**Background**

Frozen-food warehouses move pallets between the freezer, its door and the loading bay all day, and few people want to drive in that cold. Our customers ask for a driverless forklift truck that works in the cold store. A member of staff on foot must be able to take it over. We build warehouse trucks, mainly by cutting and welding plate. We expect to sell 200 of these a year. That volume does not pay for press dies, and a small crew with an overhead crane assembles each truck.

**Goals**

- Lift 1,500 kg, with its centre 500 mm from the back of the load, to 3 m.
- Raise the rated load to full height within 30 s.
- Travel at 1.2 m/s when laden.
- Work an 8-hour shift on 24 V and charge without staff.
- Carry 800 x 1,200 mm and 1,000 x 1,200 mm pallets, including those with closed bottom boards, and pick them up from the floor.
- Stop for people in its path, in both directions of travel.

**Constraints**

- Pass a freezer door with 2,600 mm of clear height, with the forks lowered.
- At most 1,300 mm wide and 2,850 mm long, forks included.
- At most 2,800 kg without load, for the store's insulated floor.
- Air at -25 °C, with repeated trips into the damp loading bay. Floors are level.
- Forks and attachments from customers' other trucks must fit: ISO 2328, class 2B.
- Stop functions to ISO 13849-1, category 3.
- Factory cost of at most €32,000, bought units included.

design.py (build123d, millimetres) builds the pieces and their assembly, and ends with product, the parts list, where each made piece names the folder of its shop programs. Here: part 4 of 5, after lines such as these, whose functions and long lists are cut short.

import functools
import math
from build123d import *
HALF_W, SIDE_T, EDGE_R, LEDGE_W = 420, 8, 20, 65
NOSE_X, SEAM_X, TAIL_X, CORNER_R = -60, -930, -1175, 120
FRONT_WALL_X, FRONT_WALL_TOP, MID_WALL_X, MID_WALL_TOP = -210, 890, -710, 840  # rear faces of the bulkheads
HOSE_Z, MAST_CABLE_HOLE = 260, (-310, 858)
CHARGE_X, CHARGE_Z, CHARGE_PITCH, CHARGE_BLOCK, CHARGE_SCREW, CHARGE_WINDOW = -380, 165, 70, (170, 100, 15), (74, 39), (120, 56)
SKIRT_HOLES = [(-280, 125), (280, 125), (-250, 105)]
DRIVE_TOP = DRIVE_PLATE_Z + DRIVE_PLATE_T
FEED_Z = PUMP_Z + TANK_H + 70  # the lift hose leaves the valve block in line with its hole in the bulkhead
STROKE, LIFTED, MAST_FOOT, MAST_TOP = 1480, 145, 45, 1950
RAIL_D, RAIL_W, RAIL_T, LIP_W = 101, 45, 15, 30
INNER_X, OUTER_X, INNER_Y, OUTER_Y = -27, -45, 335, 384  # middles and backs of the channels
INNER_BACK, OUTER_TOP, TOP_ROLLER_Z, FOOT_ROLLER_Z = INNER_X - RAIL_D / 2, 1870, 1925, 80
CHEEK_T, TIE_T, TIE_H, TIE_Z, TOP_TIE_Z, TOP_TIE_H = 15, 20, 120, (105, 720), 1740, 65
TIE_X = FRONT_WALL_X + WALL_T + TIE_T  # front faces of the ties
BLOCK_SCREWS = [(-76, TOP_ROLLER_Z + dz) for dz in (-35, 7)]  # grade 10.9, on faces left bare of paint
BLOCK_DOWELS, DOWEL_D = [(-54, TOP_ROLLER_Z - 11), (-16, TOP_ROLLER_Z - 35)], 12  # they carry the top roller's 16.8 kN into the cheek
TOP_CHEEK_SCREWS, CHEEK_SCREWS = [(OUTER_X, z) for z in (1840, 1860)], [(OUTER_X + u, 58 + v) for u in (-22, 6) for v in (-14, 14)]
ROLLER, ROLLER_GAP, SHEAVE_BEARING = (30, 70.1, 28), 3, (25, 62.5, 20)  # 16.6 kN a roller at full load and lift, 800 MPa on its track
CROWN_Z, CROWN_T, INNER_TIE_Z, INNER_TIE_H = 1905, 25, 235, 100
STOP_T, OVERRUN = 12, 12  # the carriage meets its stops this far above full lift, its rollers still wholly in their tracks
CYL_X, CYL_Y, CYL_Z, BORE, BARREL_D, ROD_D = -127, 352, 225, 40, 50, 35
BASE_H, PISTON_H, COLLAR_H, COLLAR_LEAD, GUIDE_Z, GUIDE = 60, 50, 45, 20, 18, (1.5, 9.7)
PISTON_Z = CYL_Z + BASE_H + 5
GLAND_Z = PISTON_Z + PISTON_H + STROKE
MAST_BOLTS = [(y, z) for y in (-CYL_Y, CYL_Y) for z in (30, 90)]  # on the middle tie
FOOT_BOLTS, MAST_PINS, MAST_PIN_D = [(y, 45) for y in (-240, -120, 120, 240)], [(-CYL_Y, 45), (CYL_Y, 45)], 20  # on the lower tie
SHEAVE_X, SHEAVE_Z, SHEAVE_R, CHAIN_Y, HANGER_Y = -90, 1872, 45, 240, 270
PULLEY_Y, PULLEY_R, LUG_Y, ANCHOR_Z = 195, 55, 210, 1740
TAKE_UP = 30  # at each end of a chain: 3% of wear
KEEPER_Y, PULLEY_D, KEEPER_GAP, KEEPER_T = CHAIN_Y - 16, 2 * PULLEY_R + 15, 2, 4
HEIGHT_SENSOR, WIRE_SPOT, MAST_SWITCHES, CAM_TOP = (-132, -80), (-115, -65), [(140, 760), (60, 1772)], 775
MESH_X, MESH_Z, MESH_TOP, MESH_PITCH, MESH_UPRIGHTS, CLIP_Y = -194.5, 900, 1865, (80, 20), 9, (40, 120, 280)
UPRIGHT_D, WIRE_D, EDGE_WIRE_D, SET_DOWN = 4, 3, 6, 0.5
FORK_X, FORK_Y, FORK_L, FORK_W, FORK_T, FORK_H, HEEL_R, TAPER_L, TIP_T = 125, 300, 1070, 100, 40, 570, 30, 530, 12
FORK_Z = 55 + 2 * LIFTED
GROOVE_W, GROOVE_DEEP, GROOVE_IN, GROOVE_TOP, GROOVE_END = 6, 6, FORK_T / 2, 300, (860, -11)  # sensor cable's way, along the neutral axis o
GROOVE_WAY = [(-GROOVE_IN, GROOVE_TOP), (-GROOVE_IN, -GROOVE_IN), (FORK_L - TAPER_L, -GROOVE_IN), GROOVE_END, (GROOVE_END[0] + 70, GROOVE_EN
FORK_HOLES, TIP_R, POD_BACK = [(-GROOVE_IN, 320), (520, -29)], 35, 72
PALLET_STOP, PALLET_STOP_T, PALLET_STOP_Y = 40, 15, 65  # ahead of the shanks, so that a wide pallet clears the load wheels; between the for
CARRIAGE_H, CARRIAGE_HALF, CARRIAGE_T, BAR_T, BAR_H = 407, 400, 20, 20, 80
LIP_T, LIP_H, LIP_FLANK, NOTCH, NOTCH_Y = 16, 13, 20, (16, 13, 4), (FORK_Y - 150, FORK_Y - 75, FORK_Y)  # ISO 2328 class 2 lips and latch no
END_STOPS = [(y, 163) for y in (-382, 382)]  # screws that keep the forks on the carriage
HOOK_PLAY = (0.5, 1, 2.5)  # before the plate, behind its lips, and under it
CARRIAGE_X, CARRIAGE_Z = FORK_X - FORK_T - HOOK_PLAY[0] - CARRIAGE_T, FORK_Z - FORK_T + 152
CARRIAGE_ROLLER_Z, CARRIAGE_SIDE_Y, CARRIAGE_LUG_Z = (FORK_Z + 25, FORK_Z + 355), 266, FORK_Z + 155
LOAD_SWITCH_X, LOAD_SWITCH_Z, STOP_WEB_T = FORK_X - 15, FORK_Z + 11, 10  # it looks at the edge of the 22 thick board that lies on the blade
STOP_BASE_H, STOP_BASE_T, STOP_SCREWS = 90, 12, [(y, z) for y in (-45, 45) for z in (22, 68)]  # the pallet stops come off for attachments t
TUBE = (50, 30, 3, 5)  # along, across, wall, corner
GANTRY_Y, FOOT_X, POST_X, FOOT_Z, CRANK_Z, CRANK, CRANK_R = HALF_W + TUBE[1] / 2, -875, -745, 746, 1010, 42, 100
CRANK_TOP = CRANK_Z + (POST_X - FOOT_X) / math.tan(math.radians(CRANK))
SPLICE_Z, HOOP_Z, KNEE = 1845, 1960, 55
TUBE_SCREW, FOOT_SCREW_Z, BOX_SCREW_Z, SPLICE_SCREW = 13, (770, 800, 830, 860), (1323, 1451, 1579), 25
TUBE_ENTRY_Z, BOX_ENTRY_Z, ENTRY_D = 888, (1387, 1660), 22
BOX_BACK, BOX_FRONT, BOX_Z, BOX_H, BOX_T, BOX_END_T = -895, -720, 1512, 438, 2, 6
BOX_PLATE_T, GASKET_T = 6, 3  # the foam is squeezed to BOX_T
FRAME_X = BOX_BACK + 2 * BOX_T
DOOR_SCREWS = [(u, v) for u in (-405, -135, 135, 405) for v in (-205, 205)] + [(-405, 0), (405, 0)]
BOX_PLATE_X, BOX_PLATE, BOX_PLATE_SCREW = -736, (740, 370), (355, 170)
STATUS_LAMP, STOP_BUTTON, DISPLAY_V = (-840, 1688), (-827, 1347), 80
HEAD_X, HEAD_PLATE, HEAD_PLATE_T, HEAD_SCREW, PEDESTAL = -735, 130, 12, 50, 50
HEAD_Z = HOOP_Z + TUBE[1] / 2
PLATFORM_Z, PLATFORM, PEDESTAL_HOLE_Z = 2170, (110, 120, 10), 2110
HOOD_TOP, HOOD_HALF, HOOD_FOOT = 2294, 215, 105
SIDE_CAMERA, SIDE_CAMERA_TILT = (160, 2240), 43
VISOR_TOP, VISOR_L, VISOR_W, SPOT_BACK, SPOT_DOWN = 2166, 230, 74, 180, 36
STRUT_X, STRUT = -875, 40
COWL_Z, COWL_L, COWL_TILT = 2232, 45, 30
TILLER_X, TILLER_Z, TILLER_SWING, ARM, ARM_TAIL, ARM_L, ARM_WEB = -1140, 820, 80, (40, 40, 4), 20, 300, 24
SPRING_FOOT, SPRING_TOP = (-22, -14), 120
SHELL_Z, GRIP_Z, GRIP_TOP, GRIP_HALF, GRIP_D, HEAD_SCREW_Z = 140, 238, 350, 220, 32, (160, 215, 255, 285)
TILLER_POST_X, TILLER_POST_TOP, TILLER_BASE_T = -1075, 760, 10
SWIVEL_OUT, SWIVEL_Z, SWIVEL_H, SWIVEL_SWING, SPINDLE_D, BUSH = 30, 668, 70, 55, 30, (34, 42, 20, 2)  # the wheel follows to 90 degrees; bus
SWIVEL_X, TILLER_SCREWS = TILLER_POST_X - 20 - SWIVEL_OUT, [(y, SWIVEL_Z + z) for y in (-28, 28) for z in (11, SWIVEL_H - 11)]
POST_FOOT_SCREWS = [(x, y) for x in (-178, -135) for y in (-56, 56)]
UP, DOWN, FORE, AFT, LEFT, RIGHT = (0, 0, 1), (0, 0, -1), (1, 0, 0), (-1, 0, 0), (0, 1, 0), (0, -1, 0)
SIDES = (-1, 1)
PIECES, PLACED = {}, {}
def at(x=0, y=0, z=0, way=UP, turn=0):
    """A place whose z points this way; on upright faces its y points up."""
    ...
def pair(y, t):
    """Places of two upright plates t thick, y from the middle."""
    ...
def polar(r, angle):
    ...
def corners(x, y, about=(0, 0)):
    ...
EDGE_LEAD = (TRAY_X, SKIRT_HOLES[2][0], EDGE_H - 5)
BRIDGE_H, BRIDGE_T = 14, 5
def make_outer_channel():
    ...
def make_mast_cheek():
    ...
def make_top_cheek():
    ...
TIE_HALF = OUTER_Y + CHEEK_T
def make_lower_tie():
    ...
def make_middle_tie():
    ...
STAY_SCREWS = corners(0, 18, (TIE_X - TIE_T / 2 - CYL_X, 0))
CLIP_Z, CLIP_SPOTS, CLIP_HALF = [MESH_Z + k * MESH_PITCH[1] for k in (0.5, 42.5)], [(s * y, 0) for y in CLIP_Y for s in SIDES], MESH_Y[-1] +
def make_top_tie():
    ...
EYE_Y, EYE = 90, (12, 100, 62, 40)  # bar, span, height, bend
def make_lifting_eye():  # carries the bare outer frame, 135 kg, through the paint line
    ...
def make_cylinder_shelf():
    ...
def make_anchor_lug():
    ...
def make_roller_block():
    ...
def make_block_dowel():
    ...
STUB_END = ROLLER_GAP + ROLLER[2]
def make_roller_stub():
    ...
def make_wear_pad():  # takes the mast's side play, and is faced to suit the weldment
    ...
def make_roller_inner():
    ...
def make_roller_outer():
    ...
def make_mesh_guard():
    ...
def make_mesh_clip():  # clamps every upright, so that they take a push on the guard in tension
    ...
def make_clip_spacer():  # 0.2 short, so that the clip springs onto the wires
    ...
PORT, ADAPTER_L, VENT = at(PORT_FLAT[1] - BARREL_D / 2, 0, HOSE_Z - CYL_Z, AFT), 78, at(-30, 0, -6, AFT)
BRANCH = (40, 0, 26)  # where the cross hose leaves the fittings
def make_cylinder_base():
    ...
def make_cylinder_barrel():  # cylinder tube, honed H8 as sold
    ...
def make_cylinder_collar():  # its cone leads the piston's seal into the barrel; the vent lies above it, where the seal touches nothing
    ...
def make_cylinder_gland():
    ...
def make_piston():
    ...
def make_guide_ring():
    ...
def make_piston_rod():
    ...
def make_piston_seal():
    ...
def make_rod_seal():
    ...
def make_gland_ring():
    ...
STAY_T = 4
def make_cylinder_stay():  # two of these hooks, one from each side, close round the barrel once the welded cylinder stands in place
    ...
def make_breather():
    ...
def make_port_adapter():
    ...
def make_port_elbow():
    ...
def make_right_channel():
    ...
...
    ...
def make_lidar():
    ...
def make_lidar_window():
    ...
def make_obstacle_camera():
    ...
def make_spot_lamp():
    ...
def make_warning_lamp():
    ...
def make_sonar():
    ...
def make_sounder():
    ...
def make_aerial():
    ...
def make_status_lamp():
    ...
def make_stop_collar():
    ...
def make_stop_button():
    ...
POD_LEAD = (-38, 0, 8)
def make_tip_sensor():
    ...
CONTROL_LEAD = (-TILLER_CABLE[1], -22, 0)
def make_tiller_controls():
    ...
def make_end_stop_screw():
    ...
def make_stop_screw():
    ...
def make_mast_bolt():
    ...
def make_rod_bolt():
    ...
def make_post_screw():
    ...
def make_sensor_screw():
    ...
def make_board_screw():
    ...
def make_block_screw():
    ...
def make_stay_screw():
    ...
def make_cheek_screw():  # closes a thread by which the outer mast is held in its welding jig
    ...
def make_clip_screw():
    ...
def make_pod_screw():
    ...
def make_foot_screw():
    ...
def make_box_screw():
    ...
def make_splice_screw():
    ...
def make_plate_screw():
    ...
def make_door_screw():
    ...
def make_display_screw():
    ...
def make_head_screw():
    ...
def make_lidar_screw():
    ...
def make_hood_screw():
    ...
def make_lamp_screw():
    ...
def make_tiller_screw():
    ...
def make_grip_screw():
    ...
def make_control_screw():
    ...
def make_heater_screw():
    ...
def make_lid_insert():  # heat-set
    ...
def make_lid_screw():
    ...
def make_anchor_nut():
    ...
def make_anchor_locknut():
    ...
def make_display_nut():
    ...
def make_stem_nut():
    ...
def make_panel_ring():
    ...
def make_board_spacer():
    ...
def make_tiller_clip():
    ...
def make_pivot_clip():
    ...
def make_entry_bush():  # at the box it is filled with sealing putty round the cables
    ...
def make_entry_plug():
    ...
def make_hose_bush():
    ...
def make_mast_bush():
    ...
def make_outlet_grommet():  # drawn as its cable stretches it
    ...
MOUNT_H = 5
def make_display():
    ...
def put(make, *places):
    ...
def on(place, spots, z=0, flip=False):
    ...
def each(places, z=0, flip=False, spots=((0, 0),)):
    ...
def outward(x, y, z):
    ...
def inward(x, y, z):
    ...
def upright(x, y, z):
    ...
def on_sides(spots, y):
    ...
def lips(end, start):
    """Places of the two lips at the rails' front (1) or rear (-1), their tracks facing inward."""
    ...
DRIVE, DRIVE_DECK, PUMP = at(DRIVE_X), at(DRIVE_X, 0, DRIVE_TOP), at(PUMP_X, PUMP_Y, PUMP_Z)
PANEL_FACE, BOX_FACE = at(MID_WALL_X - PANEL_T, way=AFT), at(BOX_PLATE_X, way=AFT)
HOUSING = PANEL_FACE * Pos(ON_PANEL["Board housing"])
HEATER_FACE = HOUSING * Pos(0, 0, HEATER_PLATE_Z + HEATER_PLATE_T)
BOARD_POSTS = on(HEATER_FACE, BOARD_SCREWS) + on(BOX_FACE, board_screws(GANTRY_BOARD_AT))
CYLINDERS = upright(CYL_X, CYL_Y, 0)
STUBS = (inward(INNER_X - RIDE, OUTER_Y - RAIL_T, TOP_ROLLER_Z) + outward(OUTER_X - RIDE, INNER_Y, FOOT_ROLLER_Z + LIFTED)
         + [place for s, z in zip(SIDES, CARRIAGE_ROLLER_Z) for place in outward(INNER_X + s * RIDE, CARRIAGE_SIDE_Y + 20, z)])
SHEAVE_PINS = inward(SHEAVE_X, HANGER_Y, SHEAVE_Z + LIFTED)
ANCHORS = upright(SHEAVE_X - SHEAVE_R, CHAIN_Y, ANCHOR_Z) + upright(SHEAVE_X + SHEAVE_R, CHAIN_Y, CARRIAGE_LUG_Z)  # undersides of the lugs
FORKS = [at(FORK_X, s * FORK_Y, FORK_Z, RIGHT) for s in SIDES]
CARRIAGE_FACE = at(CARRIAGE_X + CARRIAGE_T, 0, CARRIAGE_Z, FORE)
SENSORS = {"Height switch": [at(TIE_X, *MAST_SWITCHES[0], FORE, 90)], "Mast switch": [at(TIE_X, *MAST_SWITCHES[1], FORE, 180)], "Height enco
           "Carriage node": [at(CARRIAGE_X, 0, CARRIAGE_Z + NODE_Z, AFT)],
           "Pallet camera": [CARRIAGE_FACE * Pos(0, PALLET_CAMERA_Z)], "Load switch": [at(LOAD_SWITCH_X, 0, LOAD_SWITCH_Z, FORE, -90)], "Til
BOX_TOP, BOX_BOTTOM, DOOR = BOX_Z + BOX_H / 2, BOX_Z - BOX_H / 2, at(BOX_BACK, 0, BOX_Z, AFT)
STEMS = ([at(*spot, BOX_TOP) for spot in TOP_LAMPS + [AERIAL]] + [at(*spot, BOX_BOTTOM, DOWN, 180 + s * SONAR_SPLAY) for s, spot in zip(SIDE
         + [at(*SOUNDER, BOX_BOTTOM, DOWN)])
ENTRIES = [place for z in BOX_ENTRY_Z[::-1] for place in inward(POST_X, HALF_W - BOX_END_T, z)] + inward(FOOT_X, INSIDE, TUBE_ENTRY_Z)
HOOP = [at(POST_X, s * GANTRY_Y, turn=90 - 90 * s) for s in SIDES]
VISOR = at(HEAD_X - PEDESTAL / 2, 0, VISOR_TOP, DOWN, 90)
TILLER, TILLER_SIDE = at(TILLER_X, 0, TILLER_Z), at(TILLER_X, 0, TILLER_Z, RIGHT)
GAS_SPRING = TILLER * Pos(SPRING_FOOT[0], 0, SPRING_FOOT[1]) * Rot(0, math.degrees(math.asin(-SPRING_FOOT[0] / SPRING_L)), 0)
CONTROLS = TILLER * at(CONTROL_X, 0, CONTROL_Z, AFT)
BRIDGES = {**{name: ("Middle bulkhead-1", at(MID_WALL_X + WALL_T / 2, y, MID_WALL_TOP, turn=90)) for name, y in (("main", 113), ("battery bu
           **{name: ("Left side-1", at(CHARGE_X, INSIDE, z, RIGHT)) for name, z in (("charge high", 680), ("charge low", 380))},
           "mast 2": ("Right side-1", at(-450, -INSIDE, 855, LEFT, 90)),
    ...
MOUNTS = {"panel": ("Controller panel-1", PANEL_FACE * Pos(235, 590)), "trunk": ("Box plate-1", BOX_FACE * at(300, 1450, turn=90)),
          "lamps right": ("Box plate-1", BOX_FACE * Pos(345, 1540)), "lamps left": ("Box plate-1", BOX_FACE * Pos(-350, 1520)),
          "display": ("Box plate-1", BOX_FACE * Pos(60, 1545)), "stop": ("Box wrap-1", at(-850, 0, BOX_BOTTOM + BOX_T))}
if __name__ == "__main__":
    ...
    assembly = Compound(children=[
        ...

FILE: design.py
        *put(make_board_housing, HOUSING),  # Board housing
        *put(make_housing_pad, HOUSING),  # Housing pad
        *put(make_outlet_grommet, *[HOUSING * place for place in OUTLETS.values()]),  # Outlet grommet
        *put(make_heater_plate, HOUSING * Pos(0, 0, HEATER_PLATE_Z)),  # Heater plate
        *put(make_heater_screw, *on(HEATER_FACE, HEATER_SCREWS)),  # Heater screw
        *put(make_lid_insert, *on(HOUSING, LID_INSERTS, HOUSING_LID_Z)),  # Lid insert
        *put(make_lid_liner, HOUSING * Pos(0, 0, HOUSING_LID_Z - LINER_T)),  # Lid liner
        *put(make_housing_lid, HOUSING * Pos(0, 0, HOUSING_LID_Z)),  # Housing lid
        *put(make_lid_screw, *each(PLACED["Lid insert"], HOUSING_LID_T)),  # Lid screw
        *put(make_chassis_board, HEATER_FACE * Pos(0, 0, STANDOFF)),  # Chassis board
        *put(make_board_heater, HEATER_FACE),  # Board heater
        *put(make_board_spacer, *BOARD_POSTS),  # Board spacer
        *put(make_board_screw, *each(BOARD_POSTS, STANDOFF + BOARD[2])),  # Board screw

        *put(make_outer_channel, *[at(OUTER_X, s * OUTER_Y, MAST_FOOT, turn=90 + 90 * s) for s in SIDES]),  # Outer channel
        *put(make_mast_cheek, *[Pos(0, 0, z) * place for z in TIE_Z for place in pair(OUTER_Y, CHEEK_T)]),  # Mast cheek
        *put(make_top_cheek, *pair(OUTER_Y, CHEEK_T)),  # Top cheek
        *put(make_lower_tie, at(TIE_X, 0, TIE_Z[0], RIGHT)),  # Lower tie
        *put(make_middle_tie, at(TIE_X, 0, TIE_Z[1], RIGHT)),  # Middle tie
        *put(make_top_tie, at(TIE_X, 0, TOP_TIE_Z, RIGHT)),  # Top tie
        *put(make_lifting_eye, at(TIE_X - TIE_T / 2, EYE_Y, TOP_TIE_Z + TOP_TIE_H, turn=90)),  # Lifting eye
        *put(make_cylinder_shelf, at(z=CYL_Z - 25)),  # Cylinder shelf
        *put(make_anchor_lug, *upright(0, CHAIN_Y, ANCHOR_Z)),  # Anchor lug
        *put(make_mast_bolt, *on(at(TIE_X, 0, TIE_Z[0], FORE), FOOT_BOLTS), *on(at(FRONT_WALL_X, 0, TIE_Z[1], AFT), MAST_BOLTS)),  # Mast bolt
        *put(make_roller_block, *pair(OUTER_Y - RAIL_T, RAIL_T)),  # Roller block
        *put(make_block_screw, *on_sides(BLOCK_SCREWS, TIE_HALF)),  # Block screw
        *put(make_block_dowel, *on_sides(BLOCK_DOWELS, TIE_HALF)),  # Block dowel
        *put(make_cheek_screw, *on_sides(TOP_CHEEK_SCREWS + [(x, TIE_Z[1] + z) for x, z in CHEEK_SCREWS], TIE_HALF)),  # Cheek screw
        *put(make_roller_stub, *STUBS),  # Roller stub
        *put(make_roller_inner, *each(STUBS, ROLLER_GAP)),  # Roller inner
        *put(make_roller_outer, *each(STUBS, ROLLER_GAP)),  # Roller outer
        *put(make_wear_pad, *each(STUBS, STUB_END)),  # Wear pad
        *put(make_mesh_guard, at(MESH_X)),  # Mesh guard
        *put(make_mesh_clip, *[at(MESH_X - UPRIGHT_D / 2, 0, z, AFT) for z in CLIP_Z]),  # Mesh clip
        *put(make_clip_spacer, *each(PLACED["Mesh clip"], flip=True, spots=CLIP_SPOTS)),  # Clip spacer
        *put(make_clip_screw, *each(PLACED["Mesh clip"], 5, spots=CLIP_SPOTS)),  # Clip screw

        *put(make_cylinder_base, *each(CYLINDERS, CYL_Z)),  # Cylinder base
        *put(make_port_adapter, PLACED["Cylinder base"][0] * PORT * Rot(0, 0, 180)),  # Port adapter
        *put(make_port_elbow, PLACED["Cylinder base"][1] * PORT),  # Port elbow
        *put(make_cylinder_barrel, *each(CYLINDERS, CYL_Z + BASE_H)),  # Cylinder barrel
        *put(make_cylinder_stay, *each(CYLINDERS, TOP_TIE_Z - STAY_T), *each(CYLINDERS, TOP_TIE_Z - STAY_T, True)),  # Cylinder stay
        *put(make_stay_screw, *each(PLACED["Cylinder stay"][2:], STAY_T, spots=STAY_SCREWS)),  # Stay screw
        *put(make_cylinder_collar, *each(CYLINDERS, GLAND_Z)),  # Cylinder collar
        *put(make_breather, *[place * VENT for place in PLACED["Cylinder collar"]]),  # Breather
        *put(make_cylinder_gland, *each(CYLINDERS, GLAND_Z)),  # Cylinder gland
        *put(make_gland_ring, *each(CYLINDERS, GLAND_Z + 6)),  # Gland ring
        *put(make_rod_seal, *[place * Pos(0, 0, GLAND_Z + z) for place in CYLINDERS for z in (28.5, COLLAR_H + 3.5)]),  # Rod seal
        *put(make_piston, *each(CYLINDERS, PISTON_Z + LIFTED)),  # Piston
        *put(make_piston_seal, *each(CYLINDERS, PISTON_Z + LIFTED + 8.5)),  # Piston seal
        *put(make_guide_ring, *each(CYLINDERS, PISTON_Z + LIFTED + GUIDE_Z + 0.1)),  # Guide ring
        *put(make_piston_rod, *each(CYLINDERS, PISTON_Z + PISTON_H + LIFTED)),  # Piston rod
        *put(make_rod_bolt, *each(CYLINDERS, CROWN_Z + CROWN_T + LIFTED)),  # Rod bolt

        *put(make_right_channel, at(INNER_X, -INNER_Y, MAST_FOOT + LIFTED)),  # Right channel
        *put(make_left_channel, at(INNER_X, INNER_Y, MAST_FOOT + LIFTED, turn=180)),  # Left channel
        *put(make_front_lip, *lips(1, MAST_FOOT)),  # Front lip
        *put(make_rear_lip, *lips(-1, LIP_START)),  # Rear lip
        *put(make_inner_tie, at(INNER_BACK, 0, INNER_TIE_Z + LIFTED, RIGHT)),  # Inner tie
        *put(make_switch_cam, at(INNER_BACK, MAST_SWITCHES[0][0], LIFTED)),  # Switch cam
        *put(make_carriage_stop, at(INNER_X, RAIL_T - INNER_Y, MAST_TOP + LIFTED, DOWN), at(INNER_X, INNER_Y - RAIL_T, MAST_TOP + LIFTED - STOP_T)),  # Carriage stop
        *put(make_crown, at(z=CROWN_Z + LIFTED)),  # Crown
        *put(make_chain_keeper, *[at(SHEAVE_X, 0, CROWN_Z + CROWN_T + 5 + LIFTED, (0, s, 0), 90 + 90 * s) for s in SIDES]),  # Chain keeper
        *put(make_sheave_hanger, *[Pos(0, 0, LIFTED) * place for place in pair(HANGER_Y, 20)]),  # Sheave hanger
        *put(make_sheave_pin, *SHEAVE_PINS),  # Sheave pin
        *put(make_sheave, *outward(SHEAVE_X, CHAIN_Y, SHEAVE_Z + LIFTED)),  # Sheave
        *put(make_sheave_bearing_inner, *each(SHEAVE_PINS, PIN_SHOULDER)),  # Sheave bearing inner
        *put(make_sheave_bearing_outer, *each(SHEAVE_PINS, PIN_SHOULDER)),  # Sheave bearing outer
        *put(make_sheave_circlip, *each(PLACED["Sheave"], SHEAVE_BEARING[2] / 2 + 0.05)),  # Sheave circlip
        *put(make_pulley_stud, SHEAVE_PINS[1] * Pos(0, 0, PIN_END)),  # Pulley stud
        *put(make_cable_pulley, at(SHEAVE_X, PULLEY_Y, SHEAVE_Z + LIFTED, LEFT)),  # Cable pulley
        *put(make_cable_keeper, at(SHEAVE_X, KEEPER_Y, SHEAVE_Z + LIFTED + KEEPER_R, DOWN)),  # Cable keeper
        *put(make_chain_anchor, *each(ANCHORS, TAKE_UP)),  # Chain anchor
        *put(make_anchor_locknut, *each(ANCHORS, 25)),  # Anchor locknut
        *put(make_anchor_nut, *each(ANCHORS, flip=True)),  # Anchor nut
        *put(make_height_switch, *SENSORS["Height switch"]),  # Height switch
        *put(make_mast_switch, *SENSORS["Mast switch"]),  # Mast switch
        *put(make_height_encoder, *SENSORS["Height encoder"]),  # Height encoder
        *put(make_sensor_screw, *[place for name, places in SENSORS.items() for place in each(places, 4, spots=CASES[name][3])]),  # Sensor screw

        *put(make_carriage_plate, at(CARRIAGE_X, 0, CARRIAGE_Z, FORE)),  # Carriage plate
        *put(make_carriage_bar, at(CARRIAGE_X, 0, CARRIAGE_Z + LIP_H, RIGHT)),  # Carriage bar
        *put(make_upper_bar, at(CARRIAGE_X, 0, WIRE_ARM_Z - BAR_H / 2, RIGHT)),  # Upper bar
        *put(make_wire_arm, at(CARRIAGE_X - BAR_T, WIRE_SPOT[1], WIRE_ARM_Z, AFT)),  # Wire arm
        *put(make_wire_eye, PLACED["Wire arm"][0] * at(z=WIRE_ARM_L, turn=90)),  # Wire eye
        *put(make_end_stop_screw, *on(CARRIAGE_FACE, END_STOPS)),  # End stop screw
        *put(make_carriage_side, *pair(CARRIAGE_SIDE_Y, 20)),  # Carriage side
        *put(make_carriage_lug, at(0, 0, CARRIAGE_LUG_Z + 25, DOWN), at(z=CARRIAGE_LUG_Z)),  # Carriage lug
        *put(make_pallet_stop, *pair(PALLET_STOP_Y, PALLET_STOP_T)),  # Pallet stop
        *put(make_stop_web, *each(SENSORS["Load switch"], -STOP_WEB_T)),  # Stop web
        *put(make_stop_base, CARRIAGE_FACE),  # Stop base
        *put(make_stop_screw, *on(CARRIAGE_FACE, STOP_SCREWS, STOP_BASE_T)),  # Stop screw
        *put(make_cable_spring, at(TENSIONER_X, PULLEY_Y, TENSIONER_Z)),  # Cable spring
        *put(make_spring_arm, at(TENSIONER_X - SPRING_ARM_T / 2, PULLEY_Y, SPRING_ARM_Z, FORE)),  # Spring arm
        *put(make_cable_grip, at(SHEAVE_X + PULLEY_R, PULLEY_Y, TENSIONER_Z + TENSIONER_L + LOOP_SEAT, turn=180)),  # Cable grip
        *put(make_carriage_node, *SENSORS["Carriage node"]),  # Carriage node
        *put(make_pallet_camera, *SENSORS["Pallet camera"]),  # Pallet camera
        *put(make_load_switch, *SENSORS["Load switch"]),  # Load switch
        *put(make_fork, *FORKS),  # Fork
        *put(make_upper_hook, *[at(FORK_X - FORK_T, s * FORK_Y, CARRIAGE_Z + CARRIAGE_H, DOWN, 90) for s in SIDES]),  # Upper hook
        *put(make_lower_hook, *[at(FORK_X - FORK_T, s * FORK_Y, CARRIAGE_Z - HOOK_PLAY[2], UP, 90) for s in SIDES]),  # Lower hook
        *put(make_fork_latch, *upright(FORK_X - FORK_T - LATCH_BACK, FORK_Y, CARRIAGE_Z + CARRIAGE_H + UPPER_HOOK_H)),  # Fork latch
        *put(make_tip_sensor, *[place * POD_PLACE for place in FORKS]),  # Tip sensor
        *put(make_pod_screw, *each(PLACED["Tip sensor"], 10, spots=corners(0, 20))),  # Pod screw

        *put(make_right_leg, at(y=-GANTRY_Y)),  # Right leg
        *put(make_left_leg, at(y=GANTRY_Y)),  # Left leg
        *put(make_foot_screw, *on_sides(tube_screws(FOOT_X, FOOT_SCREW_Z), HALF_W + TUBE[1])),  # Foot screw
        *put(make_box_screw, *on_sides(tube_screws(POST_X, BOX_SCREW_Z), HALF_W + TUBE[1])),  # Box screw
        *put(make_foot_sleeve, *each(PLACED["Foot screw"], flip=True)),  # Foot sleeve
        *put(make_box_sleeve, *each(PLACED["Box screw"], flip=True)),  # Box sleeve
        *put(make_hoop_splice, *inward(POST_X, HALF_W + TUBE[1] - TUBE[2], SPLICE_Z)),  # Hoop splice
        *put(make_splice_screw, *[place for s in SIDES for place in on_sides(tube_screws(POST_X, [SPLICE_Z + s * SPLICE_SCREW]), HALF_W + TUBE[1])]),  # Splice screw
        *put(make_hoop_stub, *each(HOOP, SPLICE_Z)),  # Hoop stub
        *put(make_hoop_knee, *[place * Pos(0, 0, HOOP_Z - KNEE) * Rot(45, 0, 0) for place in HOOP]),  # Hoop knee
        *put(make_hoop_bar, at(POST_X, BAR_L / 2, HOOP_Z, RIGHT)),  # Hoop bar
        *put(make_head_seat, at(HEAD_X, 0, HEAD_Z)),  # Head seat
        *put(make_pedestal_foot, at(HEAD_X, 0, HEAD_Z + HEAD_PLATE_T)),  # Pedestal foot
        *put(make_head_screw, *on(at(HEAD_X), corners(HEAD_SCREW, HEAD_SCREW), PEDESTAL_Z)),  # Head screw
        *put(make_pedestal, at(HEAD_X, 0, PEDESTAL_Z)),  # Pedestal
        *put(make_lidar_platform, at(HEAD_X, 0, PLATFORM_Z)),  # Lidar platform
        *put(make_lidar, at(HEAD_X, 0, PLATFORM_Z + PLATFORM[2])),  # Lidar
        *put(make_lidar_window, *PLACED["Lidar"]),  # Lidar window
        *put(make_lidar_screw, *on(at(HEAD_X), LIDAR_SCREWS, PLATFORM_Z, True)),  # Lidar screw
        *put(make_head_hood, *[at(HEAD_X, 0, HOOD_TOP, DOWN, turn) for turn in (0, 180)]),  # Head hood
        *put(make_hood_cowl, *[at(HEAD_X + s * (PLATFORM[0] / 2 + 2), 0, COWL_Z, turn=-90 * s) * Rot(COWL_TILT, 0, 0) for s in SIDES]),  # Hood cowl
        *put(make_obstacle_camera, *[at(HEAD_X, s * SIDE_CAMERA[0], SIDE_CAMERA[1], (s, 0, 0), SIDE_CAMERA_TILT) for s in SIDES]),  # Obstacle camera
        *put(make_lamp_visor, VISOR),  # Lamp visor
        *put(make_visor_arm, at(STRUT_X, 0, STRUT_Z, FORE, 180)),  # Visor arm
        *put(make_visor_post, at(STRUT_X, 0, STRUT_Z, turn=90)),  # Visor post
        *put(make_spot_lamp, VISOR * at(0, SPOT_BACK, SPOT_DOWN, FORE, SPOT_TILT)),  # Spot lamp
        *put(make_hood_screw, *[at(HEAD_X + s * (PLATFORM[0] / 2 + 2), y, z, (s, 0, 0)) for y, z in HOOD_SCREWS for s in SIDES]),  # Hood screw
        *put(make_lamp_screw, *[VISOR * at(s * VISOR_W / 2, y, z, (s, 0, 0)) for y, z in SPOT_SCREWS for s in SIDES]),  # Lamp screw

        *put(make_box_wrap, at(BOX_FRONT, 0, BOX_Z, AFT, 90)),  # Box wrap
        *put(make_box_end, *pair(HALF_W - BOX_END_T, BOX_END_T)),  # Box end
        *put(make_box_frame, at(FRAME_X, 0, BOX_Z, FORE)),  # Box frame
        *put(make_box_boss, *on(BOX_FACE, corners(*BOX_PLATE_SCREW, (0, BOX_Z)), -BOX_PLATE_T, True)),  # Box boss
        *put(make_box_plate, BOX_FACE * Pos(0, 0, -BOX_PLATE_T)),  # Box plate
        *put(make_plate_screw, *on(BOX_FACE, corners(*BOX_PLATE_SCREW, (0, BOX_Z)))),  # Plate screw
        *put(make_computer, BOX_FACE * Pos(IN_BOX["Computer"])),  # Computer
        *put(make_safety_controller, BOX_FACE * Pos(IN_BOX["Safety controller"])),  # Safety controller
        *put(make_network_switch, BOX_FACE * Pos(IN_BOX["Network switch"])),  # Network switch
        *put(make_radio, BOX_FACE * Pos(IN_BOX["Radio"])),  # Radio
        *put(make_heater, BOX_FACE * Pos(IN_BOX["Heater"])),  # Heater
        *put(make_gantry_board, BOX_FACE * Pos(*GANTRY_BOARD_AT, STANDOFF)),  # Gantry board
        *put(make_box_gasket, DOOR * Pos(0, 0, -2 * BOX_T)),  # Box gasket
        *put(make_door_spacer, *on(DOOR, DOOR_SCREWS, -2 * BOX_T)),  # Door spacer
        *put(make_box_door, DOOR * Pos(0, 0, -BOX_T)),  # Box door
        *put(make_door_screw, *on(DOOR, DOOR_SCREWS)),  # Door screw
        *put(make_display, DOOR * Pos(0, DISPLAY_V)),  # Display
        *put(make_display_screw, *each(PLACED["Display"], 5, spots=DISPLAY_SCREWS)),  # Display screw
        *put(make_display_nut, *each(PLACED["Display"], -BOX_T, True, DISPLAY_SCREWS)),  # Display nut
        *put(make_warning_lamp, *STEMS[:4]),  # Warning lamp
        *put(make_aerial, STEMS[4]),  # Aerial
        *put(make_sonar, *STEMS[5:7]),  # Sonar
        *put(make_sounder, STEMS[7]),  # Sounder
        *put(make_stem_nut, *each(STEMS, -BOX_T, True)),  # Stem nut
        *put(make_status_lamp, *on_sides([STATUS_LAMP], HALF_W)),  # Status lamp
        *put(make_stop_collar, *on_sides([STOP_BUTTON], HALF_W)),  # Stop collar
        *put(make_stop_button, *PLACED["Stop collar"]),  # Stop button
        *put(make_panel_ring, *each(PLACED["Status lamp"] + PLACED["Stop collar"], -BOX_END_T, True), *each(PLACED["Key switch"], -SIDE_T, True)),  # Panel ring
        *put(make_entry_bush, *ENTRIES[:3], ENTRIES[4], *outward(HEAD_X, PEDESTAL / 2, PEDESTAL_HOLE_Z)),  # Entry bush
        *put(make_entry_plug, ENTRIES[3], ENTRIES[5]),  # Entry plug
        *put(make_hose_bush, at(MID_WALL_X, -CYL_Y, FEED_Z, AFT)),  # Hose bush
        *put(make_mast_bush, at(FRONT_WALL_X, *MAST_CABLE_HOLE, AFT)),  # Mast bush

        *put(make_tiller_foot, DRIVE_DECK),  # Tiller foot
        *put(make_post_screw, *on(DRIVE_DECK, POST_FOOT_SCREWS, 10)),  # Post screw
        *put(make_tiller_post, at(TILLER_POST_X, 0, DRIVE_TOP + 10)),  # Tiller post
        *put(make_swivel_housing, at(SWIVEL_X, 0, SWIVEL_Z)),  # Swivel housing

        *put(make_swivel_bush, at(SWIVEL_X, 0, SWIVEL_Z + SWIVEL_H), at(SWIVEL_X, 0, SWIVEL_Z, DOWN)),  # Swivel bush
        *put(make_tiller_spindle, at(SWIVEL_X, 0, SPINDLE_Z)),  # Tiller spindle
        *put(make_wave_washer, *PLACED["Tiller spindle"]),  # Wave washer
        *put(make_swivel_washer, *each(PLACED["Tiller spindle"], flip=True)),  # Swivel washer
        *put(make_magnet_screw, *each(PLACED["Swivel washer"], 4)),  # Magnet screw
        *put(make_tiller_sensor, *SENSORS["Tiller sensor"]),  # Tiller sensor
        *put(make_tiller_base, at(SWIVEL_X, 0, TILLER_POST_TOP - TILLER_BASE_T)),  # Tiller base
        *put(make_tiller_screw, *on(at(SWIVEL_X - SWIVEL_OUT, way=AFT), TILLER_SCREWS)),  # Tiller screw
        *put(make_tiller_ear, *[TILLER * place for place in pair(EAR_Y, EAR_T)]),  # Tiller ear
        *put(make_tiller_arm, TILLER * Rot(0, 0, 90)),  # Tiller arm
        *put(make_tiller_pin, TILLER_SIDE * Pos(0, 0, -ARM[0] / 2 - 0.3)),  # Tiller pin
        *put(make_tiller_clip, TILLER_SIDE * Pos(0, 0, ARM[0] / 2 + 0.32)),  # Tiller clip
        *put(make_gas_spring_rod, GAS_SPRING),  # Gas spring rod
        *put(make_gas_spring_tube, GAS_SPRING),  # Gas spring tube
        *put(make_lower_dowel, TILLER_SIDE * Pos(*SPRING_FOOT)),  # Lower dowel
        *put(make_upper_dowel, TILLER_SIDE * Pos(0, SPRING_TOP)),  # Upper dowel
        *put(make_pivot_clip, *[place for pin, y in (("Lower dowel", LOWER_CLIP_Y), ("Upper dowel", UPPER_CLIP_Y)) for s in SIDES for place in each(PLACED[pin], s * (y + 0.05), s < 0)]),  # Pivot clip
        *put(make_tiller_shell, TILLER),  # Tiller shell
        *put(make_tiller_grip, TILLER),  # Tiller grip
        *put(make_grip_screw, *[TILLER * at(ARM_WEB + 7, 0, z, FORE) for z in HEAD_SCREW_Z]),  # Grip screw
        *put(make_tiller_controls, CONTROLS),  # Tiller controls
        *put(make_control_screw, *on(CONTROLS, CONTROL_SCREWS, 4)),  # Control screw
    ])


    def place_of(copy):
        name, _, number = copy.rpartition("-")
        return PLACED[name][int(number) - 1]

    def point(copy, spot=(0, 0, 0)):
        return [round(v, 3) + 0 for v in (place_of(copy) * Pos(*spot)).position]

    def toward(copy, way=UP):
        return [round(v, 6) + 0 for v in (place_of(copy) * Pos(*way)).position - place_of(copy).position]

    # Wiring

    THREADED, PINS = {"fitted_in_place": True}, range(1, len(TRUNK) + 1)

    def socket(copy, key="io", out=None):
        kind, foot, way = SOCKETS[copy.rpartition("-")[0]][key]
        end = {"on": copy, "by": kind, "at": point(copy, Vector(foot) + Vector(way) * socket_height(kind))}
        return {**end, "out": out, "row": toward(copy, way)} if out else {**end, "out": toward(copy, way), "keyed": "numbered sleeve"}

    def header(board, k, threaded=False):
        return {"board": f"{board} board-1", "ref": f"J{k}", "keyed": "numbered sleeve", **(THREADED if threaded or board == "Chassis" else {})}

    def outlets(*plugs):
        """The grommets by which the cables of these plugs leave the board's housing."""
        grommets = {k: f"Outlet grommet-{list(OUTLETS).index(f'J{k}') + 1}" for k in plugs}
        return {f"outlet {k}": {"by": copy, "at": point(copy, (0, 0, -HOUSING_T / 2)), "along": toward(copy)} for k, copy in grommets.items()}

    def lead(copy, spot=(0, 0, -14), way=DOWN, by="lead"):
        return {"on": copy, "by": by, "at": point(copy, spot), "out": toward(copy, way), "keyed": "numbered sleeve"}

    def tie(name, bundle):
        piece, places, top = ("Tie bridge", BRIDGES, BRIDGE_H) if name in BRIDGES else ("Tie mount", MOUNTS, MOUNT_H)
        seat = Plane(places[name][1])
        return {"tie": f"{piece}-{list(places).index(name) + 1}", "at": list(seat.offset(top + bundle / 2).origin), "along": list(seat.y_dir)}

    def fork(x, y, z, along):
        return {"at": [x, y, z], "along": along}

    harnesses = []

    def harness(name, after, ends, runs, holds={}, bundle=5, covers=(), **conductors):
        ties = {stop: tie(stop, bundle) for run in runs for stop in run if isinstance(stop, str) and stop not in {**ends, **holds}}
        lengths = iter(FREE_LENGTHS.get(name, ()))
        runs = [[word for stop in run[:-1] for word in ([stop, next(lengths, 0)] if isinstance(stop, str) else [stop])] + run[-1:] for run in runs]
        harnesses.append({"name": name, "after": after, "ends": ends, "holds": {**ties, **holds}, "runs": [{"via": run, "cover": cover} for run, cover in zip(runs, covers)] + runs[len(covers):], **conductors})

    def link(name, after, a, b, *way, **words):
        harness(name, after, {"a": a, "b": b}, [["a", *way, "b"]], **words)

    def strap(name, a, b, size, amps, *way):
        link(name, IN_BODY, socket(*a), socket(*b), *way, wires=[[name, "a.1", "b.1", f"{size} silicone", amps]])

    def cable(kind, nets, pins=PINS, amps=0.1, a="a", b="b", first=PINS):
        colours = ["brown", "blue", "white", "black", "grey", "pink", "green", "yellow", "red", "violet", "orange", "turquoise"] * 2
        cores = [[net, str(p), str(q), colour, amps if net[0] in "+G" or net in ("COIL", "VIN") else 0.05] for net, p, q, colour in zip(nets, first, pins, colours)]
        return {"kind": kind[0], "d": kind[1], "from": a, "to": b, "cores": cores}

    def drop(name, board, k, end, kind, *way, pins=PINS, amps=0.1, after=None, holds={}):
        """One cable from a plug of a board to a unit."""
        plugs, step, outlet = (CHASSIS_PLUGS, IN_BODY, outlets(k)) if board == "Chassis" else (GANTRY_PLUGS, IN_GANTRY, {})
        link(name, after or step, header(board, k, end["by"] == "lead"), end, *outlet, *way, holds=outlet | holds, cables=[cable(kind, plugs[f"J{k}"][1], pins, amps)])

    def ready(kind, d):
        return [{"kind": kind, "d": d, "from": "a", "to": "b"}]

    IN_BODY, IN_GANTRY, IN_HEAD = "Tray screw-1", "Box screw-12", "Head screw-1"
    BUS, FLEX_BUS, FOUR, THREE, TWO = ("2x2x0.25 twisted pair cable", 4.8), ("2x2x0.25 twisted pair robot cable", 5), ("4x0.25 cable", 4.8), ("3x0.25 cable", 4.3), ("2x0.34 cable", 4.4)
    SIX, EIGHT, FEED, MULTICORE = ("3x2x0.25 twisted pair cable", 5.4), ("4x2x0.25 twisted pair cable", 5.6), ("2x1.0 cable", 6), ("12x2x0.14 twisted pair cable", 6)
    CAN_PINS, SENSOR_PINS = (2, 3, 4, 5), (1, 3, 4, 2)  # CiA 303 on M12; IEC 60947-5-2 on M8 and M12
    COMBI, CONTACTOR, MAIN_FUSE, FUSES, CONVERTER, STEERER = "Combi controller-1", "Main contactor-1", "Main fuse-1", "Fuse block-1", "Converter-1", "Steering controller-1"
    TO_WALL, TO_END = 49, 44  # inside the board's housing, from a plug to its outlet
    FREE_LENGTHS = {"Battery": [415, 41, 138, 470], "Charging": [390, 310, 93, 125, 125], "Fused plus": [81], "Switched plus": [143], "Phase U": [155], "Phase V": [155], "Phase W": [155],
                    "Pump plus": [520], "Pump minus": [590], "Steering feed": [225], "Logic feed": [145], "Steering plus": [125], "Logic plus": [61], "Logic minus": [155],
                    "Steering minus": [110], "Logic supply": [47, 205], "Key switch": [450], "Manual mode": [TO_END, 490], "Board heater": [95], "Traction encoder": [395],
                    "Brake feed": [TO_WALL, 670], "Brake": [TO_END, 330], "Lowering valve": [755], "Steering motor": [350], "Steering encoder": [370], "Combi control": [TO_WALL, 585],
                    "Steering control": [TO_WALL, 115], "Steering angle": [TO_WALL, 210], "Safe speed": [TO_WALL, 225], "Steering demand": [110, 285], "Battery bus": [TO_WALL, 130, 435],
                    "Contactor coil": [TO_WALL, 410], "Tiller": [TO_WALL, 435, 250, 215], "Bumper": [76, 380, TO_WALL, 71, TO_WALL, 75, TO_WALL, 80, 270, 46, 255, 275, 275, 250, 425],
                    "Mast": [1885, 39, 320, 405, 41, 121, 161, 340, 220, 220, 185, 195, 160, 400, 180, 265, 360, 220, TO_WALL, 85, TO_WALL, 71, TO_WALL, 68, TO_WALL, 80],
                    "Pallet camera": [140], "Load switch": [240, 115], "Fork tip right": [310, 170, 79, 250, 260, 320, 125], "Fork tip left": [450, 170, 79, 250, 260, 320, 125],
                    "Trunk": [830, 120, 43, 95, 65, 82, 130, 145], "Safety controller": [275], "Safety supply": [190],
                    "Computer": [245], "Display": [135, 455], "Right sonar": [370], "Left sonar": [320], "Switch supply": [165], "Radio supply": [140], "Heater": [130], "Sounder": [165],
                    "Lamps right": [460, 90, 115, 75, 115], "Stop button right": [220], "Lamps left": [380, 110, 115, 75, 115], "Stop button left": [350, 405], "Computer network": [315],
                    "Radio network": [400], "Aerial": [345], "Lidar": [1385], "Camera right": [1400], "Camera left": [1400], "Blue spot": [1600], "Lift hose": [755], "Cross hose": [650]}

    harness("Battery", IN_BODY, {"plug": {**socket("Battery-1", "main"), "amps": 320, "mm2": 70},  # DIN 43589 battery plug, 320 A
                                 "plus": socket(MAIN_FUSE, "in", UP), "minus": socket(COMBI, "minus", UP)},
            [["plug", (-350, 110, 840), (-430, 110, 865), "main", "y"], ["y", (-785, 85, 845), "plus"], ["y", (-805, 170, 862), (-815, 320, 820), (-798, 340, 700), "minus"]], {"y": fork(-740, 110, 866, AFT)}, 26.6,
            wires=[["B+", "plug.1", "plus.1", "70 mm2 red silicone", 250], ["B-", "plug.2", "minus.1", "70 mm2 black silicone", 250]])
    harness("Charging", IN_BODY, {"plug": socket("Battery-1", "charge"), **{pole: {"on": f"Charging contact-{k}", "by": "ring M10", "at": point(f"Contact nut-{k}", (0, 0, 8.4)), "out": UP, "row": RIGHT} for k, pole in ((1, "plus"), (2, "minus"))}},
            [["plug", (-345, 212, 838), (-360, 290, 866), (-378, 378, 800), "charge high", "charge low", "y"], ["y", "plus"], ["y", "minus"]], {"y": fork(CHARGE_X, 388, 290, DOWN)}, 20.5,
            wires=[["C+", "plug.1", "plus.1", "35 mm2 red silicone", 100], ["C-", "plug.2", "minus.1", "35 mm2 black silicone", 100]])
    strap("Fused plus", (MAIN_FUSE, "out", LEFT), (CONTACTOR, "in", RIGHT), "70 mm2 red", 240)
    strap("Switched plus", (CONTACTOR, "out", DOWN), (COMBI, "plus", UP), "70 mm2 red", 220)
    for phase in "uvw":
        strap(f"Phase {phase.upper()}", (COMBI, phase, RIGHT), ("Traction motor-1", phase, FORE), "35 mm2 orange", 125, (-810, 126, socket(COMBI, phase)["at"][2]))
    strap("Pump plus", (COMBI, "pump_plus", UP), ("Pump motor-1", "plus", LEFT), "35 mm2 red", 150, (-802, 140, 655), (-812, 0, 640), (-820, -150, 632), (-848, -250, 650))
    strap("Pump minus", (COMBI, "pump_minus", UP), ("Pump motor-1", "minus", LEFT), "35 mm2 black", 150, (-805, 175, 680), (-815, 0, 662), (-820, -160, 654), (-848, -250, 682))
    strap("Steering feed", (CONTACTOR, "aux", DOWN), (FUSES, "steer_in", UP), "10 mm2 red", 20, (-785, 220, 715), (-765, 115, 685))
    strap("Logic feed", (MAIN_FUSE, "aux", DOWN), (FUSES, "logic_in", UP), "10 mm2 red", 10)
    strap("Steering plus", (FUSES, "steer_out", RIGHT), (STEERER, "plus", LEFT), "6 mm2 red", 20)
    strap("Logic plus", (FUSES, "logic_out", DOWN), (CONVERTER, "plus", UP), "4 mm2 red", 10)
    strap("Logic minus", (COMBI, "aux", DOWN), (CONVERTER, "minus", LEFT), "16 mm2 black", 30, (-790, 185, 468))
    strap("Steering minus", (CONVERTER, "link", RIGHT), (STEERER, "minus", DOWN), "6 mm2 black", 20, (-770, -62, 495))
    drop("Logic supply", "Chassis", 1, socket(CONVERTER, "out"), FEED, (-785, -62, 672), (-748, 0, 620), amps=8.5)
    link("Key switch", IN_BODY, socket(CONVERTER, "key"), lead("Key switch-1", (0, -5, -34)), (-830, 60, 560), (-845, 130, 635), (-878, 300, 675), cables=[cable(TWO, ["KEY_A", "KEY_B"], first=(1, 4))])
    drop("Manual mode", "Chassis", 18, lead("Key switch-1", (0, 5, -34)), TWO, (-800, 0, 792), (-865, 120, 795), (-884, 300, 700))
    link("Board heater", IN_BODY, header("Chassis", 19), lead("Board heater-1", (-MAT[0] / 2, 0, 4), AFT), (-750, -52, 775), (-784, -58, 775),
         wires=[[net, f"a.{k + 1}", f"b.{k + 1}", f"AWG22 {('red', 'black')[k]} silicone", 1.3] for k, net in enumerate(HEATER_RAIL)])
    link("Traction encoder", IN_BODY, socket(COMBI, "encoder"), socket("Traction encoder-1"), (-885, 325, 585), (-930, 190, 735), cables=[cable(BUS, ["+5V", "0V", "TRACK_A", "TRACK_B"])])
    drop("Brake feed", "Chassis", 20, socket(COMBI, "brake"), TWO, (-800, -95, 888), (-825, -10, 878), (-845, 60, 815), (-862, 180, 735), (-880, 300, 610), amps=1.7)
    drop("Brake", "Chassis", 21, socket("Traction brake-1"), TWO, (-810, 20, 752), (-870, 135, 735), (-915, 170, 710), amps=1.7)
    link("Lowering valve", IN_BODY, socket(COMBI, "valve"), socket("Valve block-1"), (-868, 222, 520), (-825, 130, 470), (-800, -100, 470), (-800, -200, 500), (-806, -222, 605), (-816, -258, 640),
         cables=[cable(SIX, ["+VALVE", "GND_VALVE", "SENSE_5V", "SENSE_0V", "PRESSURE"], amps=1.2)])
    link("Steering motor", IN_BODY, socket(STEERER, "power"), socket("Steering motor-1", "power"), (-885, -172, 575), (-902, -180, 680), (-945, -165, 752),
         cables=[cable(("4x2.5 cable", 9.6), ["+U", "+V", "+W"], amps=15)])
    link("Steering encoder", IN_BODY, socket(STEERER, "encoder"), socket("Steering motor-1", "encoder"), (-850, -195, 605), (-960, -215, 650), (-1030, -170, 720), cables=[cable(BUS, ["+5V", "0V", "TRACK_A", "TRACK_B"])])
    drop("Combi control", "Chassis", 4, socket(COMBI), EIGHT, (-802, -75, 878), (-815, -10, 862), (-830, 50, 805), (-845, 160, 725), (-868, 262, 600))
    drop("Steering control", "Chassis", 5, socket(STEERER) | {"exit": UP}, EIGHT)
    drop("Steering angle", "Chassis", 6, socket("Angle encoder-1"), BUS, (-812, -104, 678), (-848, -126, 655), pins=CAN_PINS)
    drop("Safe speed", "Chassis", 17, socket("Traction encoder-1", "safe"), BUS, (-812, -146, 678), (-860, -142, 700), (-905, -130, 740))
    link("Steering demand", IN_BODY, socket("Tiller sensor-1"), socket(STEERER, "tiller"), (-1112, -12, 545), "demand", (-980, -86, 525), (-900, -108, 540), cables=[cable(BUS, ["+5V", "0V", "DEMAND_A", "DEMAND_B"])])
    drop("Battery bus", "Chassis", 8, socket("Battery-1", "can"), BUS, (-770, -135, 872), "battery bus", (-430, -110, 858), (-345, -110, 825), pins=CAN_PINS)
    drop("Contactor coil", "Chassis", 16, socket(CONTACTOR), ("4x0.34 cable", 5.2), (-780, -52, 870), (-750, 10, 850), (-745, 60, 827), (-745, 170, 828), (-752, 228, 862), amps=0.5)
    drop("Tiller", "Chassis", 7, lead("Tiller controls-1", CONTROL_LEAD), FLEX_BUS, (-815, -194, 676), (-862, -185, 715), (-930, -115, 782), (-1015, -64, 715), "tiller", (-1114, -55, 712), (-1130, -53, 765), (-1140, -34, 855), "arm",
         (-1146, -38, 975), (-1146, -38, 1070), amps=0.2, after="Tiller screw-1", holds={"arm": {"tie": "Tiller arm-1", "at": [TILLER_X, -ARM[0] / 2 - 2.6, TILLER_Z + 85], "along": UP}})

    CRAWL = [(x, y, z) for y, z in SKIRT_HOLES for x in [TAIL_X + SIDE_T / 2]]
    harness("Bumper", IN_BODY, {**{f"j{k}": header("Chassis", k) for k in (11, 12, 13)}, "right": socket("Scanner-1", "right") | THREADED, "left": socket("Scanner-2", "left") | THREADED,
                                "edge": lead("Safety edge-1", EDGE_LEAD, FORE)},
            [["top", "panel", (-770, -235, 500), (-900, -232, 480), "y"], *[[f"j{k}", f"outlet {k}", "top"] for k in (11, 12, 13)],
             ["y", (-1105, -238, 445), (-1140, -243, 360), "bumper right", "low"], ["low", (-1134, -275, 150), CRAWL[0], (-1212, -295, 125), "right"],
             ["low", (-1138, -249, 130), CRAWL[2], (-1230, -250, 95), "edge"],
             ["y", (-1095, -170, 470), "post", (-1135, 110, 445), "bumper left", (-1143, 270, 335), (-1134, 276, 155), CRAWL[1], (-1212, 295, 125), "left"]],
            {**outlets(11, 12, 13), "top": fork(-764, -240, 650, (0.6, 0, -0.8)), "y": fork(-1030, -232, 478, AFT), "low": fork(-1141, -245, 235, DOWN), "panel": tie("panel", 11), "bumper right": tie("bumper right", 10)},
            cables=[*[cable(EIGHT, CHASSIS_PLUGS[f"J{k}"][1], amps=0.4, a=f"j{k}", b=side) for k, side in ((11, "right"), (12, "left"))], cable(TWO, EDGE, a="j13", b="edge")])

    OVER_PULLEY = [(SHEAVE_X - u, PULLEY_Y, SHEAVE_Z + LIFTED + v) for u, v in (polar(PULLEY_R, angle) for angle in range(0, 181, 30))]
    MAST_LEADS = ((9, "node", FLEX_BUS, CAN_PINS), (10, "height", BUS, CAN_PINS), (14, "slow", FOUR, SENSOR_PINS), (15, "top", THREE, SENSOR_PINS))
    harness("Mast", IN_BODY, {**{f"j{k}": header("Chassis", k) for k, *_ in MAST_LEADS}, "node": socket("Carriage node-1", "bus") | THREADED, "height": socket("Height encoder-1"),
                              "slow": socket("Height switch-1"), "top": socket("Mast switch-1")},
            [["anchor", *OVER_PULLEY, "carriage"],
             ["board", "mast 1", (-580, -320, 860), "mast 2", (-300, -365, 858), (-200, MAST_CABLE_HOLE[0], MAST_CABLE_HOLE[1]), (-165, -262, 864), "mast 3", "y1", "y2", "mast 4", (-166, 280, 872), (-162, 345, 940), "barrel 0", "barrel 1", "barrel 2", (-178, 320, 1530), "y3", (-152, 200, 1690), "anchor"],
             ["y1", (-158, -105, 845), "draw wire", "height"], ["y2", (-155, 5, 835), (-147, 30, 772), "slow"], ["y3", "top"],
             ["carriage", (-30, 190, 450), (-5, 150, 395), (22, 102, 440), "bar", (12, 72, 590), (-40, 22, 625), "node"], *[[f"j{k}", f"outlet {k}", "board"] for k, *_ in MAST_LEADS]],
            {**outlets(*[k for k, *_ in MAST_LEADS]), "board": fork(-738, -225, 864, FORE), "y1": fork(-170, -160, 865, LEFT), "y2": fork(-170, -40, 865, LEFT), "y3": fork(-180, 260, 1590, (0, -0.7, 0.7)),
             "carriage": {"by": "Cable grip-1", "at": point("Cable grip-1", (0, 0, 15 + SOCK_L / 2)), "along": UP},
             **{f"mast {k}": tie(f"mast {k}", 11.5) for k in (1, 2, 3, 4)}, **{f"barrel {k}": {"tie": "Cylinder barrel-2", "at": [CYL_X - BARREL_D / 2 - 5, CYL_Y, z], "along": UP} for k, z in enumerate((1010, 1230, 1450))}},
            covers=("grey sleeve", "ties"), cables=[cable(kind, CHASSIS_PLUGS[f"J{k}"][1], pins, 0.5 if k == 9 else 0.1, f"j{k}", end) for k, end, kind, pins in MAST_LEADS])
    link("Pallet camera", IN_BODY, socket("Carriage node-1", "camera"), socket("Pallet camera-1"), (74, -112, 683), cables=[cable(BUS, SENSOR_RAIL + CAN, amps=0.35)])
    link("Load switch", IN_BODY, socket("Carriage node-1", "load"), socket("Load switch-1"), (74, -112, 612), (102, -50, 595), "load", cables=[cable(THREE, [*SENSOR_RAIL, "LOAD"], SENSOR_PINS, first=SENSOR_PINS)])
    for k, (s, side) in enumerate(zip(SIDES, ("right", "left")), 1):
        x, y, z = FORK_X - GROOVE_IN, s * FORK_Y + FORK_W / 2 - GROOVE_DEEP + 2, FORK_Z - GROOVE_IN
        spots = [(0, 220), (0, 50), (50, 0), (300, 0), *[(u + GROOVE_IN, v + GROOVE_IN) for u, v in GROOVE_WAY[2:4]]]
        potted = {f"g{j}": {"by": "glue", "on": f"Fork-{k}", "at": [x + u, y, z + v], "along": FORE if u else DOWN} for j, (u, v) in enumerate(spots)}
        over = FORK_Z + FORK_HOLES[0][1]
        way = [(100, -200, 675), (x, -243, 612)] if s < 0 else [(100, 200, 668), (x, 250, over), (x, 350, over), (x, 368, over - 18), (x, 354, over - 55)]
        link(f"Fork tip {side}", IN_BODY, socket("Carriage node-1", side) | THREADED, lead(f"Tip sensor-{k}", POD_LEAD, AFT), (60, s * 120, 692), *way,
             "g0", "g1", (x + 14.5, y, z + 14.5), "g2", "g3", "g4", "g5", (1025, y, 322), (1052, s * FORK_Y + 26, 315), holds=potted,
             cables=[cable(("3x0.14 cable", 3.5), [*SENSOR_RAIL, "TIP"], first=SENSOR_PINS)])

    harness("Trunk", IN_GANTRY, {"power": header("Chassis", 2), "signals": header("Chassis", 3), "box power": header("Gantry", 1), "box signals": header("Gantry", 2)},
            [["low", (FOOT_X + 5, -390, 858), (FOOT_X, -418, TUBE_ENTRY_Z), (FOOT_X, -GANTRY_Y, 940), (FOOT_X + 6, -GANTRY_Y, CRANK_Z), (POST_X - 6, -GANTRY_Y, CRANK_TOP), (POST_X, -GANTRY_Y, 1335),
              (POST_X, -419, BOX_ENTRY_Z[0]), (-750, -365, 1425), "trunk", "high"],
             ["power", "outlet 2", "low"], ["signals", "outlet 3", "low"], ["high", (-798, -122, 1415), "box power"], ["high", (-800, -115, 1438), "box signals"]],
            {**outlets(2, 3), "low": fork(-828, -358, 812, (-0.6, -0.5, 0.6)), "high": fork(-775, -190, 1445, (-0.5, 0.87, 0))}, 10.5,
            cables=[cable(FEED, CHASSIS_PLUGS["J2"][1], amps=5.5, a="power", b="box power"), cable(MULTICORE, TRUNK, a="signals", b="box signals")])
    drop("Safety controller", "Gantry", 3, socket("Safety controller-1"), MULTICORE, (-810, -100, 1445), (-822, -200, 1420))
    drop("Safety supply", "Gantry", 15, socket("Safety controller-1", "power"), TWO, (-795, -48, 1475), (-788, -100, 1535), pins=SENSOR_PINS, amps=0.3)
    drop("Computer", "Gantry", 4, socket("Computer-1"), BUS, (-805, 80, 1465), (-805, 190, 1450), (-782, 213, 1465), pins=CAN_PINS, amps=1.1)
    drop("Display", "Gantry", 5, socket("Display-1"), BUS, (-780, -40, 1478), "display", (-752, -72, 1595), (-795, -130, 1605), (-835, -158, 1555), (-822, -118, 1500), (-778, -45, 1520),
         pins=CAN_PINS, amps=0.4)  # its loop lets the door stand on the deck while it is plugged
    drop("Right sonar", "Gantry", 6, lead("Sonar-1"), BUS, (-800, -80, 1378), (-795, -280, 1355), (-765, -328, 1345))
    drop("Left sonar", "Gantry", 7, lead("Sonar-2"), BUS, (-795, 115, 1380), (-775, 280, 1358), (-758, 328, 1345))
    drop("Switch supply", "Gantry", 8, socket("Network switch-1"), TWO, (-790, 30, 1478), (-755, 30, 1540), pins=SENSOR_PINS, amps=1.3)
    drop("Radio supply", "Gantry", 9, socket("Radio-1"), TWO, (-795, 80, 1430), (-775, 128, 1415), pins=SENSOR_PINS, amps=0.2)
    drop("Heater", "Gantry", 10, socket("Heater-1"), TWO, (-788, -102, 1392), (-760, -150, 1387), pins=SENSOR_PINS, amps=1.3)
    drop("Sounder", "Gantry", 13, lead("Sounder-1"), TWO, (-805, 75, 1372), (-795, 132, 1345))
    for k, (s, side) in enumerate(zip(SIDES, ("right", "left")), 1):
        lamps, nets = {"rear": lead(f"Warning lamp-{2 * k - 1}", by="M8 3"), "front": lead(f"Warning lamp-{2 * k}", by="M8 3"), "status": lead(f"Status lamp-{k}", (0, 0, -16), by="M8 3")}, GANTRY_PLUGS[f"J{10 + k}"][1]
        harness(f"Lamps {side}", IN_GANTRY, {"plug": header("Gantry", 10 + k), **lamps},
                [["plug", (-810, s * 120, 1402), (-795, s * 280, 1420), (-755, s * 345, 1480), f"lamps {side}", "y"], ["y", "rear"], ["y", "front"], ["y", (-825, s * 365, 1680), "status"]],
                {"y": fork(-765, s * 345, 1620, UP)}, covers=("braid",), wires=[[net, f"plug.{j + 1}", f"{list(lamps)[j // 2]}.{SENSOR_PINS[j % 2]}", f"AWG22 {('red', 'blue')[j % 2]}", 0.1] for j, net in enumerate(nets)])
        link(f"Stop button {side}", IN_GANTRY, socket("Safety controller-1", side) | THREADED, lead(f"Stop collar-{k}", (0, 0, -34)),
             *([(-810, -285, 1375)] if s < 0 else [(-830, -185, 1345), "stop"]), cables=[cable(FOUR, ["TEST_A", "BUTTON_A", "TEST_B", "BUTTON_B"])])
    link("Computer network", IN_GANTRY, socket("Network switch-1", "computer"), socket("Computer-1", "lan"), (-830, 45, 1620), (-800, 105, 1510), (-772, 150, 1482), cables=ready("Cat6 cable", 5))
    link("Radio network", IN_GANTRY, socket("Network switch-1", "radio"), socket("Radio-1", "lan"), (-842, 25, 1625), (-845, 150, 1490), (-830, 220, 1440), cables=ready("Cat6 cable", 5))
    link("Aerial", IN_GANTRY, socket("Radio-1", "aerial"), lead("Aerial-1"), (-765, 378, 1460), cables=ready("coax RG174", 2.8))

    def down_the_hoop(s, x):
        return [(x, s * 4, HEAD_Z + 60), (POST_X, s * 5, HEAD_Z + 5), (POST_X, s * 60, HOOP_Z - 4), (POST_X, s * (GANTRY_Y - KNEE - 3), HOOP_Z - 4), (POST_X, s * (GANTRY_Y - 4), HOOP_Z - KNEE - 3),
                (POST_X, s * (GANTRY_Y - 2), SPLICE_Z), (POST_X, s * (GANTRY_Y + 4), 1705), (POST_X, s * 419, BOX_ENTRY_Z[1]), (-765, s * 365, 1668), (-815, s * 180, 1675)]

    for name, port, end, way in [("Lidar", "lidar", lead("Lidar-1", (0, 0, -10)), down_the_hoop(-1, HEAD_X)),
                                 *[(f"Camera {side}", side, socket(f"Obstacle camera-{k}"), [(HEAD_X, s * 60, 2143), (HEAD_X, s * 24, PEDESTAL_HOLE_Z), *down_the_hoop(s, HEAD_X)])
                                   for k, (s, side) in enumerate(zip(SIDES, ("right", "left")), 1)]]:
        plug = socket("Network switch-1", port) | THREADED
        link(name, IN_HEAD, end, plug, *way, (-825, 1.6 * plug["at"][1], 1655), cables=ready("Cat6 cable", 5))
    drop("Blue spot", "Gantry", 14, lead("Spot lamp-1", (-27, 0, 0), AFT), TWO, (-800, 95, 1490), (-815, 125, 1630), *down_the_hoop(1, POST_X)[::-1], (POST_X, 0, 2100), (-762, 0, PEDESTAL_HOLE_Z + 20), (STRUT_X, 0, SPOT_CABLE_Z),
         amps=0.2, after=IN_HEAD)

    HOSE = ready("hydraulic hose 2SC 15x8, 35 MPa", 15)  # no bend is under its 85 radius
    link("Lift hose", "Pump screw-1", socket("Valve block-1", "out"), lead("Port adapter-1", (0, 0, ADAPTER_L), UP, "fitting"), (MID_WALL_X, -CYL_Y, FEED_Z), (-545, -CYL_Y, 505), (-390, -CYL_Y, 305), cables=HOSE)
    link("Cross hose", "Mast bolt-8", *[lead(copy, BRANCH, FORE, "fitting") for copy in ("Port adapter-1", "Port elbow-1")], (-175, 0, HOSE_Z + 35), cables=HOSE)

    def every(*names):
        return [f"{name}-{k + 1}" for name in names for k in range(len(PLACED[name]))]

    def some(name, *numbers):
        return [f"{name}-{k}" for k in numbers]

    def joined(how, a, *others):
        return [[a, b, how] for b in others]

    def fit(copies, way=None, travel=60, **words):
        return {"put": [copies] if isinstance(copies, str) else copies, **({"from": list(way), "travel": travel} if way else {}), **words}

    def axial(copies, travel=60, sign=1):
        """Steps that bring each copy in along its own axis."""
        ways = {}
        for copy in [copies] if isinstance(copies, str) else copies:
            ways.setdefault(tuple(toward(copy, (0, 0, sign))), []).append(copy)
        return [fit(group, way, travel) for way, group in ways.items()]

    def singly(copies, travel=60):
        return [step for copy in copies for step in axial(copy, travel)]

    def aside(name, *steps):
        return {"group": name, "steps": list(steps)}

    BOTH = ((1, RIGHT, LEFT), (2, LEFT, RIGHT))  # copy number, outward, inward

    def bridges_on(*names):
        return axial([f"Tie bridge-{k + 1}" for k, (copy, _) in enumerate(BRIDGES.values()) if copy.rpartition("-")[0] in names], 30)

    def roller_on(k):
        return [fit([f"Roller inner-{k}", f"Roller outer-{k}"], toward(f"Roller stub-{k}"), 40), *axial(f"Wear pad-{k}", 30)]
